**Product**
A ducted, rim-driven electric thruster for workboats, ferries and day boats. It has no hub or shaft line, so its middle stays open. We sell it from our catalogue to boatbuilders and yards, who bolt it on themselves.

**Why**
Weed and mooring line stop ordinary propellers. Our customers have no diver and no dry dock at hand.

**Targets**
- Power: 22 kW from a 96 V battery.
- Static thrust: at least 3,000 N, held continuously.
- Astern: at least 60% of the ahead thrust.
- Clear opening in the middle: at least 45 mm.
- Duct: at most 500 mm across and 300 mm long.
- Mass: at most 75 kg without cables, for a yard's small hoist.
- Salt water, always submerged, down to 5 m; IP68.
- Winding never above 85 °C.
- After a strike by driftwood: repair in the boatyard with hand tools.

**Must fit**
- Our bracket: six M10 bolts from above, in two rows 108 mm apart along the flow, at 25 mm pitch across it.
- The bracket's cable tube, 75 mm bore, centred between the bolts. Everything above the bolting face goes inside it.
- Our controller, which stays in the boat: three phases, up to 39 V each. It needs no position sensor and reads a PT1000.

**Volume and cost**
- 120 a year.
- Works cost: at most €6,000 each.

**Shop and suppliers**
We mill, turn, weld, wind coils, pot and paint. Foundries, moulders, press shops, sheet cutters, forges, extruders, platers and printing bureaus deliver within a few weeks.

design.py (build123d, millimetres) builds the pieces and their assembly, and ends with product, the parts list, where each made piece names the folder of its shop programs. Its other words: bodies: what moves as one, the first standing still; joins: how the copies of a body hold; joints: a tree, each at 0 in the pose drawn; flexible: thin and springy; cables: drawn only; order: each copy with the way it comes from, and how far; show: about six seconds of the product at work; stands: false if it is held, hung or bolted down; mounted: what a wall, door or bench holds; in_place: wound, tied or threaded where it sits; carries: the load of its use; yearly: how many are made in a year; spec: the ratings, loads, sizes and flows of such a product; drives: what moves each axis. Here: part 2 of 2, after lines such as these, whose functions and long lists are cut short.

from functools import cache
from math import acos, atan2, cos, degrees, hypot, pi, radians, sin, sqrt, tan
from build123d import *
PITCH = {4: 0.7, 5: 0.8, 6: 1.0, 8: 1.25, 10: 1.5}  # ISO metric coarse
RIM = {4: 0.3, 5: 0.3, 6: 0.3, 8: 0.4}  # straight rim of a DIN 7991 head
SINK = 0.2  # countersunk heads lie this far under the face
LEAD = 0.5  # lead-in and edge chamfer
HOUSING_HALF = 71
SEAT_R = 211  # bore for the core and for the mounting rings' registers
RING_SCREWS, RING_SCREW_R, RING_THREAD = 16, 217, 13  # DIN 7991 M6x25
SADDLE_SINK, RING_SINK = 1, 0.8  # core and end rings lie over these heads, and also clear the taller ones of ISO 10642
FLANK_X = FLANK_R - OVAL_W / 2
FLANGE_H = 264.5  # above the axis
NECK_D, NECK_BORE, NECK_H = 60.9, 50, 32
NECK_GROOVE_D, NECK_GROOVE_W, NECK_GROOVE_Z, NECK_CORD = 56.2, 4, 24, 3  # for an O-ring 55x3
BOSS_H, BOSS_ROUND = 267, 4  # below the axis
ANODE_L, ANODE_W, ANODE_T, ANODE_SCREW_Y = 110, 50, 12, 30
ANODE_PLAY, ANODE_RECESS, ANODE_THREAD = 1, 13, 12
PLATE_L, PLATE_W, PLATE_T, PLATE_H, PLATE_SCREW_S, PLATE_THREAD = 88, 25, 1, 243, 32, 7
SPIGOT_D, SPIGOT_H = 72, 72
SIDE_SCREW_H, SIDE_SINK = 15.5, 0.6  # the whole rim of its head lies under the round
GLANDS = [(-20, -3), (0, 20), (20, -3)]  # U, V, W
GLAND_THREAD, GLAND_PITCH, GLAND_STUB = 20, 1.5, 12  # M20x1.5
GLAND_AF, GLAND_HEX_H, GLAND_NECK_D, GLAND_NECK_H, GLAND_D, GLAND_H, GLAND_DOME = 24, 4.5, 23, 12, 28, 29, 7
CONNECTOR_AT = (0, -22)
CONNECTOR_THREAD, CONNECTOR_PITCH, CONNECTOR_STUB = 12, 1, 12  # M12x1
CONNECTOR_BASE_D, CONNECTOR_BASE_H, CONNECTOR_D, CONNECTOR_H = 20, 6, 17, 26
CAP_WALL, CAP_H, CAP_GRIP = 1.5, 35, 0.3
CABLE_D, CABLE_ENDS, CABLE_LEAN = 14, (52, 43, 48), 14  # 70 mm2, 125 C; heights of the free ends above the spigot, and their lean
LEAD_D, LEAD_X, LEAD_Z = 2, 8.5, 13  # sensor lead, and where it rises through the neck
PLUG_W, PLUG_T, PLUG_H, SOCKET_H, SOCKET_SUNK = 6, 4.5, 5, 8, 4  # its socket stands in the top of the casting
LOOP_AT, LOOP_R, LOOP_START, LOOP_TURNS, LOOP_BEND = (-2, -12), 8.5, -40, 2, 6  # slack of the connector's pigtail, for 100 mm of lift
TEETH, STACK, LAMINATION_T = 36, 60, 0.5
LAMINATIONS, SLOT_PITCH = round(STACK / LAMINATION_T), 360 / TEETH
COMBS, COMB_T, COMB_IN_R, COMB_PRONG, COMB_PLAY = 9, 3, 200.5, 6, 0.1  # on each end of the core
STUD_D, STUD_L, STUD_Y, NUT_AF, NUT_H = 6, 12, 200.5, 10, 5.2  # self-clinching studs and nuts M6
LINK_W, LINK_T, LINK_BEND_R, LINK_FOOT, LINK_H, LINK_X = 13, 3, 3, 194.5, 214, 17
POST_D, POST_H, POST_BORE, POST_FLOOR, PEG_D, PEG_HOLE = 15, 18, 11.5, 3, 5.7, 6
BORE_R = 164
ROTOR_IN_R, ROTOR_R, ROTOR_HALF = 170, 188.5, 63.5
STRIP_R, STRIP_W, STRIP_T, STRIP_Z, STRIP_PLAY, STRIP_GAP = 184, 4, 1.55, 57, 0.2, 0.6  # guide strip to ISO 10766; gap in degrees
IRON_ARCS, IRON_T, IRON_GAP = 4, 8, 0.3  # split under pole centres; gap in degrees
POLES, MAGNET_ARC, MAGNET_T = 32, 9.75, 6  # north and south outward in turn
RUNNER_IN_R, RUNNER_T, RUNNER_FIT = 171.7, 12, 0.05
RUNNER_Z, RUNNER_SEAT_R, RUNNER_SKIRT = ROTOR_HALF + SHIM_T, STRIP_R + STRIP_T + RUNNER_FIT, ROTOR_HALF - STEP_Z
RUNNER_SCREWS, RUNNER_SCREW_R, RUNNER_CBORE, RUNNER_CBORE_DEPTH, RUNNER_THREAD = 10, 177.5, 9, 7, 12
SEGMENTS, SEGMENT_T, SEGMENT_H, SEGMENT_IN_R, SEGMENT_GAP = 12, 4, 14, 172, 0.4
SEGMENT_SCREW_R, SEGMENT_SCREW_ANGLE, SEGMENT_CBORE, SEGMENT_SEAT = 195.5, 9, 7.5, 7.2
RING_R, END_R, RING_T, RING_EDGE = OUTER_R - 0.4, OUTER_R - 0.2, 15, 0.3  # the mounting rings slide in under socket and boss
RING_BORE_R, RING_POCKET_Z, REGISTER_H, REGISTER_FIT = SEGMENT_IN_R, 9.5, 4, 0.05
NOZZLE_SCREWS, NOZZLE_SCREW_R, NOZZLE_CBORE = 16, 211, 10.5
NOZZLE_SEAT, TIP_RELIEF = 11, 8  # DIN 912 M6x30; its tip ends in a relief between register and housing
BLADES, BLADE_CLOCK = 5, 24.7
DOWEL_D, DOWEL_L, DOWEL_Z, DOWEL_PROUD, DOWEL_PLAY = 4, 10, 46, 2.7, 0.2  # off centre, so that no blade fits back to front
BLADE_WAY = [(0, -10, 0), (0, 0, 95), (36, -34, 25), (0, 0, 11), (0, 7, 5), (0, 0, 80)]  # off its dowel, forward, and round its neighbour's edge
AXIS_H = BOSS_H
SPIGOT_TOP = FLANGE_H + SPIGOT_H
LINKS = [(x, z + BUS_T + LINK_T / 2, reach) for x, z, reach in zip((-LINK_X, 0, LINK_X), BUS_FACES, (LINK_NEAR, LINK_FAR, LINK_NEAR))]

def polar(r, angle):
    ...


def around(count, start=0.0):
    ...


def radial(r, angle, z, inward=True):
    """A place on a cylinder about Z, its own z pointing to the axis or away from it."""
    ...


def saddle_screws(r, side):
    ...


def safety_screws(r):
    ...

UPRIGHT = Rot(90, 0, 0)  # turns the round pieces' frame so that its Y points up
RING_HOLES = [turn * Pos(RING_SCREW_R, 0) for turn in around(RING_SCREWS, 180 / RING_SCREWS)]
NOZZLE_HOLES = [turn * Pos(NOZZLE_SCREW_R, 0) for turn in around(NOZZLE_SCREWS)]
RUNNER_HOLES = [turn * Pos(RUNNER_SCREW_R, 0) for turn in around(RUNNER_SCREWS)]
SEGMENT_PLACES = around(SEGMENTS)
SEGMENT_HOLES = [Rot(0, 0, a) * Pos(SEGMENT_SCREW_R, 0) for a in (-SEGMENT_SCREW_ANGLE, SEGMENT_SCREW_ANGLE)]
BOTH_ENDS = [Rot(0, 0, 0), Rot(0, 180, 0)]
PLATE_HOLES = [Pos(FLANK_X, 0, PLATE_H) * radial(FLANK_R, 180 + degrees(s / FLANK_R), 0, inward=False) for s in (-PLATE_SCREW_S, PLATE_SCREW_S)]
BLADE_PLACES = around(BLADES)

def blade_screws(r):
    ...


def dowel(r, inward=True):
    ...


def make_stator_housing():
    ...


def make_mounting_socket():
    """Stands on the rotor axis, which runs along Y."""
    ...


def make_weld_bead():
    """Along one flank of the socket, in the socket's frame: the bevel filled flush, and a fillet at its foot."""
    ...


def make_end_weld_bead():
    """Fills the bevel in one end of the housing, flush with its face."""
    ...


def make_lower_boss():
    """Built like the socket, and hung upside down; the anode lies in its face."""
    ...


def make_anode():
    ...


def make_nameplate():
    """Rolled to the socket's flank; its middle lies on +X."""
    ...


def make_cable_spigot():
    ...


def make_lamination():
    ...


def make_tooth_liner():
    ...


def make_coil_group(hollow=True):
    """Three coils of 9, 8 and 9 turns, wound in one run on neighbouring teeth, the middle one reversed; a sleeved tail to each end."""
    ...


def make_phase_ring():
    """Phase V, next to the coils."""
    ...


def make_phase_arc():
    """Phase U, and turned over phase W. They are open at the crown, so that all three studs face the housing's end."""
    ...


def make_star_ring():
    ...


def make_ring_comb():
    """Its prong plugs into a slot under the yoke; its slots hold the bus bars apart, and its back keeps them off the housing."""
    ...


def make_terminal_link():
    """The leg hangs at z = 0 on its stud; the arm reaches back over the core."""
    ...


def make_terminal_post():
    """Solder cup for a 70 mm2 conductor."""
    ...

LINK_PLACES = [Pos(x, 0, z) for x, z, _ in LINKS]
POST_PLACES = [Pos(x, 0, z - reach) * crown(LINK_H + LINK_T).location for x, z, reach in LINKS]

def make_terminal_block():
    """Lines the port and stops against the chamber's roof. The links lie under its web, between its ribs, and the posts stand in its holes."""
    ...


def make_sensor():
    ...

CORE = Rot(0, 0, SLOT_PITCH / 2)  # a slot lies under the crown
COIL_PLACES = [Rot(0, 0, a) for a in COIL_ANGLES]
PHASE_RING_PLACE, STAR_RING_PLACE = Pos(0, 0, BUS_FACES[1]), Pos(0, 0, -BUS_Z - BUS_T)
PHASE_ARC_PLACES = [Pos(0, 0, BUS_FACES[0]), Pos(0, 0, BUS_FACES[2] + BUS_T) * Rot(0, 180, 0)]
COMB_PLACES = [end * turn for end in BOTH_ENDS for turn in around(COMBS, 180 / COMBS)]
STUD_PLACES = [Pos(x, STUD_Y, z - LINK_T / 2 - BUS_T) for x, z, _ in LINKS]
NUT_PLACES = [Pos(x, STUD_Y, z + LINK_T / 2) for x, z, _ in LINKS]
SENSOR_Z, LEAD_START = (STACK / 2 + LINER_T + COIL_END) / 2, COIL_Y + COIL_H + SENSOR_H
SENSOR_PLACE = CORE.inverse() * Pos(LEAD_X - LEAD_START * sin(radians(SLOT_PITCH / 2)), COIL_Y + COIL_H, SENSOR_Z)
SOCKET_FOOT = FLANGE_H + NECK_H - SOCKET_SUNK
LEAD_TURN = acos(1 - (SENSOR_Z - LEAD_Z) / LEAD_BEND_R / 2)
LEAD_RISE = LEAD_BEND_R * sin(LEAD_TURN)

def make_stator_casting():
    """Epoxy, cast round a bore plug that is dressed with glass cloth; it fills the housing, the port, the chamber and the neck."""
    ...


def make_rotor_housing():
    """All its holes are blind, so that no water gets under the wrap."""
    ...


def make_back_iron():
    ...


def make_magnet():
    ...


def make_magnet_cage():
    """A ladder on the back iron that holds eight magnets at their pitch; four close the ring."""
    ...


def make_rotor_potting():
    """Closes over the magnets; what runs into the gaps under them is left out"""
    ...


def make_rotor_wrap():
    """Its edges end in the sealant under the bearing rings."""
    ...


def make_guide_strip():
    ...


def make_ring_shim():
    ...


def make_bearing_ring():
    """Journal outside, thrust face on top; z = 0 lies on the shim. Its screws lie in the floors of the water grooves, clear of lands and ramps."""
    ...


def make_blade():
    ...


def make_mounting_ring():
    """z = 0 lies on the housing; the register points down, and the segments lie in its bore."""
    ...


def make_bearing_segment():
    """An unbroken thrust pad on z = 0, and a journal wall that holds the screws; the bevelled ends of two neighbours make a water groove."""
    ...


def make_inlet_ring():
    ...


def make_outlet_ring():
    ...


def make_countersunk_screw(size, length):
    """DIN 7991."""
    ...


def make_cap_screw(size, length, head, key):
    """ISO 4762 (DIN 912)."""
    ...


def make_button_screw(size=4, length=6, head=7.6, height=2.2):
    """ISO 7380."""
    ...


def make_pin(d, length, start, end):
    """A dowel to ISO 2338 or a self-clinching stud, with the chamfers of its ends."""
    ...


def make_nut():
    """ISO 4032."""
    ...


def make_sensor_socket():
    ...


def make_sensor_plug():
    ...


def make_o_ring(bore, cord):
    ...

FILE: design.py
def make_gland():
    with BuildPart() as gland:
        with Locations((0, 0, GLAND_NECK_H)):
            Cylinder(GLAND_D / 2, GLAND_H - GLAND_NECK_H, align=(Align.CENTER, Align.CENTER, Align.MIN))
        fillet(gland.edges().sort_by(Axis.Z)[-1], GLAND_DOME - LEAD)
        chamfer(gland.edges().sort_by(Axis.Z)[0], 4 * LEAD, 3 * LEAD)
        Cylinder(GLAND_NECK_D / 2, GLAND_NECK_H, align=(Align.CENTER, Align.CENTER, Align.MIN))
        with BuildSketch():
            RegularPolygon(GLAND_AF / 2, 6, major_radius=False)
        extrude(amount=GLAND_HEX_H)
        Cylinder(GLAND_THREAD / 2, GLAND_STUB, align=(Align.CENTER, Align.CENTER, Align.MAX))
        Cylinder(CABLE_D / 2, 2 * GLAND_H, mode=Mode.SUBTRACT)
    return gland.part


def make_connector():
    with BuildPart() as connector:
        Cylinder(CONNECTOR_D / 2, CONNECTOR_H, align=(Align.CENTER, Align.CENTER, Align.MIN))
        with BuildSketch():
            RegularPolygon(CONNECTOR_BASE_D / 2, 6)
        extrude(amount=CONNECTOR_BASE_H)
        Cylinder(CONNECTOR_THREAD / 2, CONNECTOR_STUB, align=(Align.CENTER, Align.CENTER, Align.MAX))
        with Locations((0, 0, CONNECTOR_H)), GridLocations(5, 0, 2, 1):
            Hole(1, 10)
    return connector.part


def make_cap():
    base, r, w = CONNECTOR_BASE_D / 2, CONNECTOR_D / 2, CAP_WALL
    with BuildPart() as cap:
        with BuildSketch(Plane.XZ) as wall:
            Polygon((base, 0), (base + w, 0), (base + w, CONNECTOR_BASE_H + 2), (r + w, CONNECTOR_BASE_H + 7), (r + w, CAP_H - 5), (0, CAP_H), (0, CAP_H - w),
                    (r - CAP_GRIP, CAP_H - 6), (r - CAP_GRIP, CONNECTOR_BASE_H + 6), (base, CONNECTOR_BASE_H + 1), align=None)
            fillet(wall.vertices().sort_by_distance((r + w, CAP_H - 5, 0))[0], 4)
        revolve(axis=Axis.Z)
    return cap.part


# ---------------------------------------------------------------- Assembly
BASE = Pos(0, 0, AXIS_H)
POD = BASE * UPRIGHT
ROTOR = POD * Rot(0, 0, -BLADE_CLOCK)
HANGING = BASE * Rot(0, 180, 0)
ENDS = [POD * end * Pos(0, 0, HOUSING_HALF) for end in BOTH_ENDS]
ROTOR_ENDS = [ROTOR * end for end in BOTH_ENDS]
SEGMENT_SEATS = [end * turn * Pos(0, 0, RING_POCKET_Z) * Rot(180, 0, 0) for end in ENDS for turn in SEGMENT_PLACES]
CAGE_PLACES = around(IRON_ARCS, 180 / POLES)
SENSOR_SOCKET = BASE * Pos(LEAD_X, -LEAD_Z, SOCKET_FOOT)

if __name__ == "__main__":
    lamination, mounting_ring, segment, bearing_ring = make_lamination(), make_mounting_ring(), make_bearing_segment(), make_bearing_ring()
    back_iron, cage, guide_strip, shim = make_back_iron(), make_magnet_cage(), make_guide_strip(), make_ring_shim()
    blade, gland, weld_bead, end_weld_bead = make_blade(), make_gland(), make_weld_bead(), make_end_weld_bead()
    saddle_screw, ring_screw, blade_screw = make_countersunk_screw(8, 30), make_countersunk_screw(6, 25), make_countersunk_screw(6, 16)
    safety_screw = make_countersunk_screw(6, 25)
    anode_screw, segment_screw, plate_screw = make_countersunk_screw(6, 22), make_cap_screw(4, 12, 7, 3), make_button_screw()
    nozzle_screw, runner_screw = make_cap_screw(6, 30, 10, 5), make_cap_screw(5, 16, 8.5, 4)
    stud, nut, blade_dowel = make_pin(STUD_D, STUD_L, 0, 0.6), make_nut(), make_pin(DOWEL_D, DOWEL_L, 0.4, 0.4)
    assembly = Compound(children=[
        POD * make_stator_housing(),  # Stator housing-1
        BASE * make_mounting_socket(),  # Mounting socket-1
        *[BASE * turn * weld_bead for turn in around(2)],  # Weld bead
        *[POD * end * end_weld_bead for end in BOTH_ENDS],  # End weld bead
        HANGING * make_lower_boss(),  # Lower boss-1
        *[POD * hole * saddle_screw for hole in saddle_screws(SEAT_R + SADDLE_SINK, 270)],  # Saddle screw
        *[POD * hole * safety_screw for hole in safety_screws(SEAT_R + SADDLE_SINK)],  # Safety screw
        HANGING * Pos(0, 0, BOSS_H - ANODE_RECESS) * make_anode(),  # Anode-1
        *[HANGING * Pos(0, y, BOSS_H - ANODE_RECESS + ANODE_T - SINK) * anode_screw for y in (-ANODE_SCREW_Y, ANODE_SCREW_Y)],  # Anode screw
        BASE * Pos(FLANK_X, 0, PLATE_H) * Rot(0, 0, 180) * make_nameplate(),  # Nameplate-1
        *[BASE * hole * Pos(0, 0, PLATE_T) * plate_screw for hole in PLATE_HOLES],  # Nameplate screw
        BASE * Pos(0, 0, FLANGE_H + NECK_GROOVE_Z + NECK_GROOVE_W / 2) * make_o_ring(NECK_GROOVE_D, NECK_CORD),  # Neck O-ring-1
        BASE * Pos(0, 0, FLANGE_H) * make_cable_spigot(),  # Cable spigot-1
        BASE * radial(SPIGOT_D / 2 - SIDE_SINK, 270, FLANGE_H + SIDE_SCREW_H, inward=False) * make_countersunk_screw(5, 12),  # Spigot screw-1
        *[BASE * Pos(x, y, SPIGOT_TOP) * gland for x, y in GLANDS],  # Cable gland
        BASE * Pos(*CONNECTOR_AT, SPIGOT_TOP) * make_connector(),  # Sensor connector-1
        BASE * Pos(*CONNECTOR_AT, SPIGOT_TOP) * make_cap(),  # Connector cap-1
        *[POD * CORE * Pos(0, 0, k * LAMINATION_T - STACK / 2) * lamination for k in range(LAMINATIONS)],  # Lamination
        *[POD * CORE * turn * make_tooth_liner() for turn in around(TEETH)],  # Tooth liner
        *[POD * turn * make_coil_group() for turn in COIL_PLACES],  # Coil group
        POD * PHASE_RING_PLACE * make_phase_ring(),  # Phase ring-1
        *[POD * place * make_phase_arc() for place in PHASE_ARC_PLACES],  # Phase arc
        *[POD * place * make_ring_comb() for place in COMB_PLACES],  # Ring comb
        *[POD * place * stud for place in STUD_PLACES],  # Terminal stud
        *[POD * place * nut for place in NUT_PLACES],  # Terminal nut
        POD * make_terminal_block(),  # Terminal block-1
        POD * STAR_RING_PLACE * make_star_ring(),  # Star ring-1
        *[POD * place * make_terminal_link() for place in LINK_PLACES],  # Terminal link
        *[POD * place * make_terminal_post() for place in POST_PLACES],  # Terminal post
        POD * SENSOR_PLACE * make_sensor(),  # Temperature sensor-1
        SENSOR_SOCKET * make_sensor_socket(),  # Sensor socket-1
        SENSOR_SOCKET * make_sensor_plug(),  # Sensor plug-1
        POD * make_stator_casting(),  # Stator casting-1
        ROTOR * make_rotor_housing(),  # Rotor housing-1
        *[ROTOR * turn * back_iron for turn in around(IRON_ARCS, 180 / IRON_ARCS)],  # Back iron
        *[ROTOR * turn * cage for turn in CAGE_PLACES],  # Magnet cage
        *[ROTOR * turn * make_magnet() for turn in around(POLES)],  # Magnet
        ROTOR * make_rotor_potting(),  # Rotor potting-1
        ROTOR * make_rotor_wrap(),  # Rotor wrap-1
        *[end * Pos(0, 0, STRIP_Z) * guide_strip for end in ROTOR_ENDS],  # Guide strip
        *[end * Pos(0, 0, ROTOR_HALF) * shim for end in ROTOR_ENDS],  # Ring shim
        *[end * Pos(0, 0, RUNNER_Z) * bearing_ring for end in ROTOR_ENDS],  # Bearing ring
        *[end * Pos(0, 0, RUNNER_Z + RUNNER_T - RUNNER_CBORE_DEPTH) * hole * runner_screw for end in ROTOR_ENDS for hole in RUNNER_HOLES],  # Bearing ring screw
        *[ROTOR * turn * dowel(ROTOR_IN_R + DOWEL_L - DOWEL_PROUD) * blade_dowel for turn in BLADE_PLACES],  # Blade dowel
        *[ROTOR * turn * blade for turn in BLADE_PLACES],  # Blade
        *[ROTOR * turn * hole * blade_screw for turn in BLADE_PLACES for hole in blade_screws(BORE_R + SINK)],  # Blade screw
        *[end * mounting_ring for end in ENDS],  # Mounting ring
        *[end * Pos(0, 0, RING_T - RING_SINK) * hole * ring_screw for end in ENDS for hole in RING_HOLES],  # Mounting ring screw
        *[seat * segment for seat in SEGMENT_SEATS],  # Bearing segment
        *[seat * Pos(0, 0, SEGMENT_SEAT) * hole * segment_screw for seat in SEGMENT_SEATS for hole in SEGMENT_HOLES],  # Segment screw
        ENDS[0] * Pos(0, 0, RING_T) * make_inlet_ring(),  # Inlet ring-1
        ENDS[1] * Pos(0, 0, RING_T) * make_outlet_ring(),  # Outlet ring-1
        *[end * Pos(0, 0, RING_T + NOZZLE_SEAT) * hole * nozzle_screw for end in ENDS for hole in NOZZLE_HOLES],  # End ring screw
    ])


def copies(name, last, first=1):
    return [f"{name}-{k}" for k in range(first, last + 1)]


def made(name, material, finish):
    return {name: {"folder": name.lower().replace(" ", "_"), "material": material, "finish": finish}}


def din_7991(size, length):
    return {"bought": f"DIN 7991 M{size}x{length} A4 countersunk socket screw", "material": "stainless steel 316", "finish": "stainless steel",
            "threads": [{"male": True, "d": size, "pitch": PITCH[size], "from": [0, 0, -size / 2 - RIM[size]], "to": [0, 0, -length]}]}


def stub(d, pitch, length):
    return [{"male": True, "d": d, "pitch": pitch, "from": [0, 0, 0], "to": [0, 0, -length]}]


def phase_cable(link, gland, end):
    x, y, up, top = link[0], link[2] - link[1], [0, 0, 1], AXIS_H + SPIGOT_TOP
    lean = radians(CABLE_LEAN)
    return {"d": CABLE_D, "finish": "black rubber", "through": [
        ["stator", [x, y, AXIS_H + LINK_H + LINK_T + POST_H], up], ["stator", [x, y, AXIS_H + FLANGE_H + NECK_H - 5], up],
        ["stator", [*gland, top - GLAND_STUB], up], ["stator", [*gland, top + GLAND_H - 3], up],
        ["stator", [gland[0] + (end - GLAND_H) * tan(lean * 0.6), gland[1], top + end], [sin(lean), 0, cos(lean)]]]}


ALUMINIUM, FRONT, REAR, UP, DOWN = "aluminium 6061-T6", [0, -1, 0], [0, 1, 0], [0, 0, 1], [0, 0, -1]


def pigtail():
    """From the sensor plug, in a loop, to the bulkhead connector."""
    low, high, steps = AXIS_H + SOCKET_FOOT + SOCKET_H + PLUG_H, AXIS_H + SPIGOT_TOP - CONNECTOR_STUB, 8 * LOOP_TURNS
    turns = [(LOOP_START - 45 * k, low + LOOP_BEND + (high - low - 2 * LOOP_BEND) * k / steps) for k in range(steps + 1)]
    loop = [["stator", [*(c + v for c, v in zip(LOOP_AT, polar(LOOP_R, a))), z], [*polar(1, a - 90), 0]] for a, z in turns]
    return {"d": LEAD_D, "finish": "white plastic", "through": [["stator", [LEAD_X, -LEAD_Z, low], UP], *loop, ["stator", [*CONNECTOR_AT, high], UP]]}


def outward(place):
    """A place's own z in the product's frame."""
    return [round(v, 4) for v in Plane(place).z_dir]


def one_by_one(name, places, travel, first=1):
    return [{"put": [f"{name}-{k}"], "from": outward(place), "travel": travel} for k, place in enumerate(places, first)]


def mounting_ring_steps(k):
    """Once they are screwed down, the twelve pads are lapped flat together"""
    first, way = k * SEGMENTS + 1, (REAR, FRONT)[k]
    return {"group": f"mounting ring {k + 1}", "steps": [
        {"put": [f"Mounting ring-{k + 1}"]},
        *[{"put": [name], "from": way, "travel": 30} for name in copies("Bearing segment", first + SEGMENTS - 1, first)],
        {"put": copies("Segment screw", 2 * (k + 1) * SEGMENTS, 2 * first - 1), "from": way, "travel": 30}]}


def blade_steps(k):
    """One blade goes in by itself, onto its dowel, and is screwed down."""
    place = ROTOR * BLADE_PLACES[k]
    turn = Location((0, 0, 0), place.orientation)
    return [{"put": [f"Blade-{k + 1}"], "path": [[round(v, 3) for v in (turn * Pos(move)).position] for move in BLADE_WAY]},
            *one_by_one("Blade screw", [place * hole for hole in blade_screws(BORE_R)], 25, 4 * k + 1)]


def comb_steps(k):
    return one_by_one("Ring comb", [POD * place * Rot(-90, 0, 0) for place in COMB_PLACES[k * COMBS:(k + 1) * COMBS]], 15, k * COMBS + 1)


BUS_BARS = ["Phase arc-1", "Phase ring-1", "Phase arc-2"]  # U, V, W


product = {
    "name": "Hubless rim-driven pod, 22 kW",
    "yearly": 120,
    "pieces": {
        **made("Stator housing", ALUMINIUM, "black paint"),
        **made("Mounting socket", ALUMINIUM, "black paint"),
        **made("Lower boss", ALUMINIUM, "#1d1d20 paint"),
        **made("Anode", "zinc", "zinc"),
        **made("Nameplate", "stainless steel 316", "stainless steel"),
        **made("Cable spigot", ALUMINIUM, "#1d1d20 paint"),
        **made("Lamination", "electrical steel M400-50A", "steel"),
        **made("Phase ring", "copper", "copper"),
        **made("Phase arc", "copper", "copper"),
        **made("Star ring", "copper", "copper"),
        **made("Ring comb", "PBT-GF30", "black plastic"),
        **made("Terminal block", "PA12", "white plastic"),
        **made("Terminal link", "copper", "copper"),
        **made("Terminal post", "copper", "copper"),
        **made("Rotor housing", ALUMINIUM, "#1d1d20 paint"),
        **made("Back iron", "mild steel S235", "zinc steel"),
        **made("Magnet cage", "PET", "white plastic"),
        # Shim, guide strip, plastic screws and sealant insulate each stainless ring from the aluminium rotor, which the anode doesn't reach.
        **made("Ring shim", "PET", "white plastic"),
        **made("Bearing ring", "stainless steel 316", "chrome"),
        **made("Blade", "aluminium A356", "#1d1d20 paint"),  # cast like an outboard's propeller: a stick bends it and doesn't snap it
        **made("Mounting ring", ALUMINIUM, "#1d1d20 paint"),
        **made("Bearing segment", "phenolic laminate", "#5a3a22 plastic"),  # the fabric grade of water-lubricated stern bearings
        **made("Inlet ring", "aluminium A356", "#1d1d20 paint"),
        **made("Outlet ring", "aluminium A356", "#1d1d20 paint"),
        # Beads, liners, coils, casting, potting and wrap: the stock is bought, and the maker lays, winds or pours it in place
        "Weld bead": {"bought": "aluminium TIG filler rod 5356", "material": "aluminium 5052-H32", "finish": "black paint", "grams": 12},
        "End weld bead": {"bought": "aluminium TIG filler rod 5356, 2.4 mm", "material": "aluminium 5052-H32", "finish": "black paint", "grams": 4},
        "Tooth liner": {"bought": "aramid insulating paper tape 0.25 x 10.5", "material": "card", "finish": "#e6d9a8 plastic", "grams": 0.5},
        "Coil group": {"bought": "enamelled copper motor winding wire, 8 strands of 0.9 mm, 96 V", "material": "copper", "finish": "copper", "grams": 220},  # drawn solid, 52% copper
        "Temperature sensor": {"bought": "PT1000 temperature sensor with two-core lead", "finish": "white plastic", "grams": 0.5},
        "Sensor socket": {"bought": "two-pole keyed wire plug and socket, 2 mm pitch", "material": "PA6", "finish": "white plastic", "grams": 0.3},
        "Sensor plug": {"bought": "two-pole keyed wire plug and socket, 2 mm pitch", "material": "PA6", "finish": "white plastic", "grams": 0.3},
        "Stator casting": {"bought": "heat-conducting epoxy potting resin with glass cloth in its bore", "material": "resin", "finish": "#2b2b2b plastic", "grams": 3400},
        "Magnet": {"bought": "NdFeB N42SH motor arc magnet 60 x 31 x 6, nickel plated", "finish": "nickel", "grams": 85},
        "Rotor potting": {"bought": "epoxy potting resin", "material": "resin", "finish": "#2b2b2b plastic", "grams": 100},
        "Rotor wrap": {"bought": "glass fibre band in epoxy resin", "material": "resin", "finish": "#39402f plastic", "grams": 240},
        "Cable gland": {"bought": "cable gland M20x1.5, stainless, IP68, for 14 mm cable", "material": "stainless steel 316", "finish": "chrome", "grams": 80,
                        "threads": stub(GLAND_THREAD, GLAND_PITCH, GLAND_STUB)},
        "Sensor connector": {"bought": "two-pole bulkhead connector M12x1 with pigtail, IP68", "material": "stainless steel 316", "finish": "stainless steel", "grams": 40,
                             "threads": stub(CONNECTOR_THREAD, CONNECTOR_PITCH, CONNECTOR_STUB)},
        "Connector cap": {"bought": "soft vinyl dust cap 16.4 x 35", "material": "TPE", "finish": "#e8101c plastic", "grams": 4},
        "Neck O-ring": {"bought": "ORING 55x3", "material": "rubber NBR", "finish": "black rubber"},
        "Guide strip": {"bought": "polyester fabric guide strip 4 x 1.55, off the roll", "material": "PET", "finish": "#5a3a22 plastic", "grams": 9, "flexible": True},
        "Terminal stud": {"bought": "STUD M6x12"},
        "Terminal nut": {"bought": "ISO4032 M6"},
        "Blade dowel": {"bought": "ISO2338 4x10", "material": "stainless steel 316", "finish": "stainless steel"},
        # Stainless screws are A4-70. All M6 take 6 N m: the blade and safety screws with threadlocker, which also keeps threads and cones dry, the others with anti-seize.
        "Saddle screw": din_7991(8, 30),
        "Safety screw": din_7991(6, 25),
        "Anode screw": din_7991(6, 22),
        "Spigot screw": din_7991(5, 12),
        "Blade screw": din_7991(6, 16),
        "Mounting ring screw": din_7991(6, 25),
        "Segment screw": {"bought": "ISO4762 M4x12", "material": "stainless steel 316", "finish": "stainless steel"},
        "Nameplate screw": {"bought": "ISO7380 M4x6", "material": "stainless steel 316", "finish": "stainless steel"},
        "Bearing ring screw": {"bought": "ISO4762 M5x16", "material": "PPS-GF40", "finish": "#c8b48c plastic"},
        "End ring screw": {"bought": "ISO4762 M6x30", "material": "stainless steel 316", "finish": "stainless steel"},
    },
    "bodies": {
        "stator": ["Stator housing-1"],
        "rotor": ["Rotor housing-1", "Rotor potting-1", "Rotor wrap-1", *copies("Back iron", IRON_ARCS), *copies("Magnet cage", IRON_ARCS), *copies("Magnet", POLES),
                  *copies("Guide strip", 2), *copies("Ring shim", 2), *copies("Bearing ring", 2), *copies("Bearing ring screw", 2 * RUNNER_SCREWS),
                  *copies("Blade dowel", BLADES), *copies("Blade", BLADES), *copies("Blade screw", 4 * BLADES)],
    },
    "joins": [
        *[[f"Lamination-{k}", f"Lamination-{k + 1}", "glue"] for k in range(1, LAMINATIONS)],  # each sheet is insulated by its coat, and the stack is bonded with baked epoxy
        [f"Lamination-{LAMINATIONS}", "Stator housing-1", "glue"],  # the whole stack is bonded in the bore
        *[[f"Tooth liner-{k}", "Lamination-1", "glue"] for k in range(1, TEETH + 1)],  # each sticks to the whole tooth
        # TIG, tight all round the port: bevel welds along both flanks, dressed flush above the fillet, and across the housing's ends, where they are milled flush
        *[[name, "Stator housing-1", "weld"] for name in ("Mounting socket-1", *copies("Weld bead", 2), *copies("End weld bead", 2))],
        ["Lower boss-1", "Stator housing-1", "glue"],  # bedded in sealant, which keeps water from the screw holes and the core
        *[[f"Coil group-{k + 1}", BUS_BARS[k % 3], "solder"] for k in range(len(COIL_PLACES))],
        *[[name, "Star ring-1", "solder"] for name in copies("Coil group", len(COIL_PLACES))],
        *[[f"Ring comb-{k + 1}", ("Phase ring-1", "Star ring-1")[k // COMBS], "glue"] for k in range(2 * COMBS)],
        *[[f"Terminal stud-{k}", bar, "press"] for k, bar in enumerate(BUS_BARS, 1)],
        *[[name, "Terminal block-1", "glue"] for name in (*copies("Terminal link", 3), "Mounting socket-1")],
        *[[f"Terminal post-{k}", f"Terminal link-{k}", "solder"] for k in (1, 2, 3)],
        ["Temperature sensor-1", "Coil group-1", "glue"],
        *[["Stator casting-1", name, "glue"] for name in ("Stator housing-1", "Mounting socket-1", "Sensor socket-1", *copies("Coil group", len(COIL_PLACES)))],
        *[[name, "Rotor housing-1", "glue"] for name in (*copies("Back iron", IRON_ARCS), "Rotor potting-1", "Rotor wrap-1")],
        *[[f"Magnet-{k + 1}", f"Back iron-{k * IRON_ARCS // POLES + 1}", "glue"] for k in range(POLES)],  # four of them bridge two arcs
        *[[f"Magnet cage-{k}", f"Back iron-{k}", "glue"] for k in range(1, IRON_ARCS + 1)],
        *[[name, "Rotor housing-1", "glue"] for name in (*copies("Guide strip", 2), *copies("Ring shim", 2))],  # the sealant fills the whole seat of each bearing ring
        *[[name, "Rotor housing-1", "press"] for name in copies("Blade dowel", BLADES)],
        ["Connector cap-1", "Sensor connector-1", "press"],
    ],
    "joints": [{"name": "rotor", "type": "hinge", "on": "stator", "moves": "rotor", "at": [0, 0, AXIS_H], "axis": REAR}],
    # The winding gives 0.89 N m/A and 36 V a phase at 1,200 rpm; water, bearings and iron take 12 N m at 900 rpm. Ratings are what is left for the blades.
    # At the quay the blades take the peak torque at 890 rpm and push 3.6 kN, for 22 kW in and 19 kW out. Above that speed the controller holds 22 kW: 140 N m at 1,200 rpm.
    "drives": [{"joint": "rotor", "by": ["Coil group-1", "Magnet-1"], "rated": 190, "peak": 205, "speed": 7200, "brake": False}],  # all coils and all magnets drive it

    # Supply: the boat's 96 V battery (230 A) feeds a separate 600 A controller through fuse, isolator and contactor; key and kill switch open the contactor.
    # Motor: controller outputs U, V, W (up to 39 V; 228 A, 245 A at peak) - one 70 mm2 cable each (250 A in a bundle) - gland - post - link - stud - phase ring or arc
    # - four coil groups in parallel - star ring.
    # PT1000: the controller's temperature input (1 mA) - bulkhead connector under the cap - pigtail - plug and socket - two-core lead. Commutation is sensorless; there is no brake.
    # The phase cables are 2 m long and are drawn as stubs
    "cables": [
        *[phase_cable(*phase) for phase in zip(LINKS, GLANDS, CABLE_ENDS)],
        {"d": LEAD_D, "finish": "white plastic", "through": [
            ["stator", [LEAD_X, -SENSOR_Z, AXIS_H + LEAD_START], UP],
            ["stator", [LEAD_X, -(SENSOR_Z + LEAD_Z) / 2, AXIS_H + LEAD_START + LEAD_RISE], [0, sin(LEAD_TURN), cos(LEAD_TURN)]],
            ["stator", [LEAD_X, -LEAD_Z, AXIS_H + LEAD_START + 2 * LEAD_RISE], UP],
            ["stator", [LEAD_X, -LEAD_Z, AXIS_H + SOCKET_FOOT], UP]]},
        pigtail(),
    ],
    "order": [
        {"put": ["Stator housing-1"]},
        {"put": ["Mounting socket-1"], "from": UP, "travel": 40},
        *[{"put": [f"End weld bead-{k}"], "from": way, "travel": 30} for k, way in enumerate((FRONT, REAR), 1)],
        *one_by_one("Weld bead", [turn * Rot(0, -90, 0) for turn in around(2)], 40),
        *one_by_one("Safety screw", [POD * hole for hole in safety_screws(SEAT_R)], 40),  # drilled and tapped after welding
        {"put": ["Lower boss-1"], "from": DOWN, "travel": 40},
        *one_by_one("Saddle screw", [POD * hole for hole in saddle_screws(SEAT_R, 270)], 40),
        *[{"group": f"terminal {k}", "steps": [{"put": [f"Terminal link-{k}"]}, {"put": [f"Terminal post-{k}"], "from": UP, "travel": 20}]} for k in (1, 2, 3)],
        {"group": "terminals", "steps": [{"put": ["Terminal block-1"]}, *[{"put": [f"@terminal {k}"], "from": DOWN, "travel": 40} for k in (1, 2, 3)]]},
        {"put": ["@terminals"], "path": [[0, 0, -80], [0, -160, 0]]},  # with their cables, which go up the neck first
        *[{"group": f"bus bar {k}", "steps": [{"put": [bar]}, {"put": [f"Terminal stud-{k}"], "from": REAR, "travel": 20}]} for k, bar in enumerate(BUS_BARS, 1)],
        {"group": "phase bars", "steps": [*[{"put": [f"@bus bar {k}"], "from": FRONT, "travel": 20} for k in (2, 3, 1)], *comb_steps(0)]},
        {"group": "star bar", "steps": [{"put": ["Star ring-1"]}, *comb_steps(1)]},
        {"group": "wound core", "steps": [
            {"put": ["Lamination-1"]},
            *[{"put": [name], "from": FRONT, "travel": 10} for name in copies("Lamination", LAMINATIONS, 2)],
            {"put": copies("Tooth liner", TEETH), "in_place": "wound"},
            {"put": copies("Coil group", len(COIL_PLACES)), "in_place": "wound"},
            {"put": ["@star bar"], "from": REAR, "travel": 40},
            {"put": ["@phase bars"], "from": FRONT, "travel": 40},
            {"put": ["Temperature sensor-1"], "from": UP, "travel": 20}]},
        {"put": ["@wound core"], "from": REAR, "travel": 150},  # the studs enter the links as the core meets its shoulder
        {"put": copies("Terminal nut", 3), "from": FRONT, "travel": 30},  # then the insulation is tested, with every joint in view
        {"put": ["Stator casting-1"], "in_place": "poured"},
        {"put": ["Sensor socket-1", "Sensor plug-1"], "from": UP, "travel": 20},  # plugged in while the spigot stands 100 mm up its cables
        {"put": ["Neck O-ring-1"], "from": UP, "travel": 20},
        {"group": "spigot", "steps": [  # the fittings are screwed in first, so that no lead is twisted
            {"put": ["Cable spigot-1"]},
            *[{"put": [name], "from": UP, "travel": 20} for name in (*copies("Cable gland", 3), "Sensor connector-1")]]},
        {"put": ["@spigot"], "from": UP, "travel": 40},
        {"put": ["Spigot screw-1"], "from": FRONT, "travel": 20},
        {"put": ["Connector cap-1"], "from": UP, "travel": 40},
        {"group": "rotor", "steps": [
            {"put": ["Rotor housing-1"]},
            *one_by_one("Back iron", [ROTOR * turn * Rot(0, 90, 0) for turn in around(IRON_ARCS, 180 / IRON_ARCS)], 40),
            *one_by_one("Magnet cage", [ROTOR * turn * Rot(0, 90, 0) for turn in CAGE_PLACES], 40),
            *one_by_one("Magnet", [ROTOR * turn * Rot(0, 90, 0) for turn in around(POLES)], 20),
            {"put": ["Rotor potting-1"], "in_place": "poured"},
            {"put": ["Rotor wrap-1"], "in_place": "wound"},
            *[step for k, way in enumerate((FRONT, REAR)) for step in (
                {"put": [f"Guide strip-{k + 1}"], "in_place": "wound"},
                {"put": [f"Ring shim-{k + 1}"], "from": way, "travel": 20},
                {"put": [f"Bearing ring-{k + 1}"], "from": way, "travel": 30},
                {"put": copies("Bearing ring screw", (k + 1) * RUNNER_SCREWS, k * RUNNER_SCREWS + 1), "from": way, "travel": 30})],
            *one_by_one("Blade dowel", [ROTOR * turn * dowel(ROTOR_IN_R) for turn in BLADE_PLACES], 20)]},
        mounting_ring_steps(0),
        {"put": ["@mounting ring 1"], "from": FRONT, "travel": 40},
        {"put": copies("Mounting ring screw", RING_SCREWS), "from": FRONT, "travel": 40},
        # The magnets pull with 2 kN. A jack-screw fixture, bolted to the rotor's blade threads and the housing's rear face, lowers the rotor through a 1.2 mm slip sleeve
        # that lines the casting; the sleeve is drawn out once the front journal has entered.
        {"put": ["@rotor"], "from": REAR, "travel": 180},
        mounting_ring_steps(1),
        {"put": ["@mounting ring 2"], "from": REAR, "travel": 40},
        {"put": copies("Mounting ring screw", 2 * RING_SCREWS, RING_SCREWS + 1), "from": REAR, "travel": 40},
        *[step for k in range(BLADES) for step in blade_steps(k)],
        {"put": ["Inlet ring-1"], "from": FRONT, "travel": 40},
        {"put": copies("End ring screw", NOZZLE_SCREWS), "from": FRONT, "travel": 60},
        {"put": ["Outlet ring-1"], "from": REAR, "travel": 40},
        {"put": copies("End ring screw", 2 * NOZZLE_SCREWS, NOZZLE_SCREWS + 1), "from": REAR, "travel": 80},
        {"put": ["Anode-1"], "from": DOWN, "travel": 30},
        {"put": copies("Anode screw", 2), "from": DOWN, "travel": 30},
        {"put": ["Nameplate-1"], "from": [-1, 0, 0], "travel": 30},
        *one_by_one("Nameplate screw", PLATE_HOLES, 20),
    ],
    "show": [{"move": {"rotor": 180}, "seconds": 1.5}, {"move": {"rotor": 1260}, "seconds": 2.5, "steady": True}, {"move": {"rotor": 720}, "seconds": 2}],
    "carries": [{"on": copies("Blade", BLADES), "newtons": 3600, "way": FRONT}],  # the duct takes a share of this thrust
    "stands": False,
    "mounted": ["Mounting socket-1"],
    "spec": {"size": [450, 265, None], "grams": 61500, "volts": 96, "watts": 22000, "ip": 68,
             "mates": [["Mounting socket-1", "M10"]], "loads": [{"joint": "rotor", "newton_metres": 205}]},
}
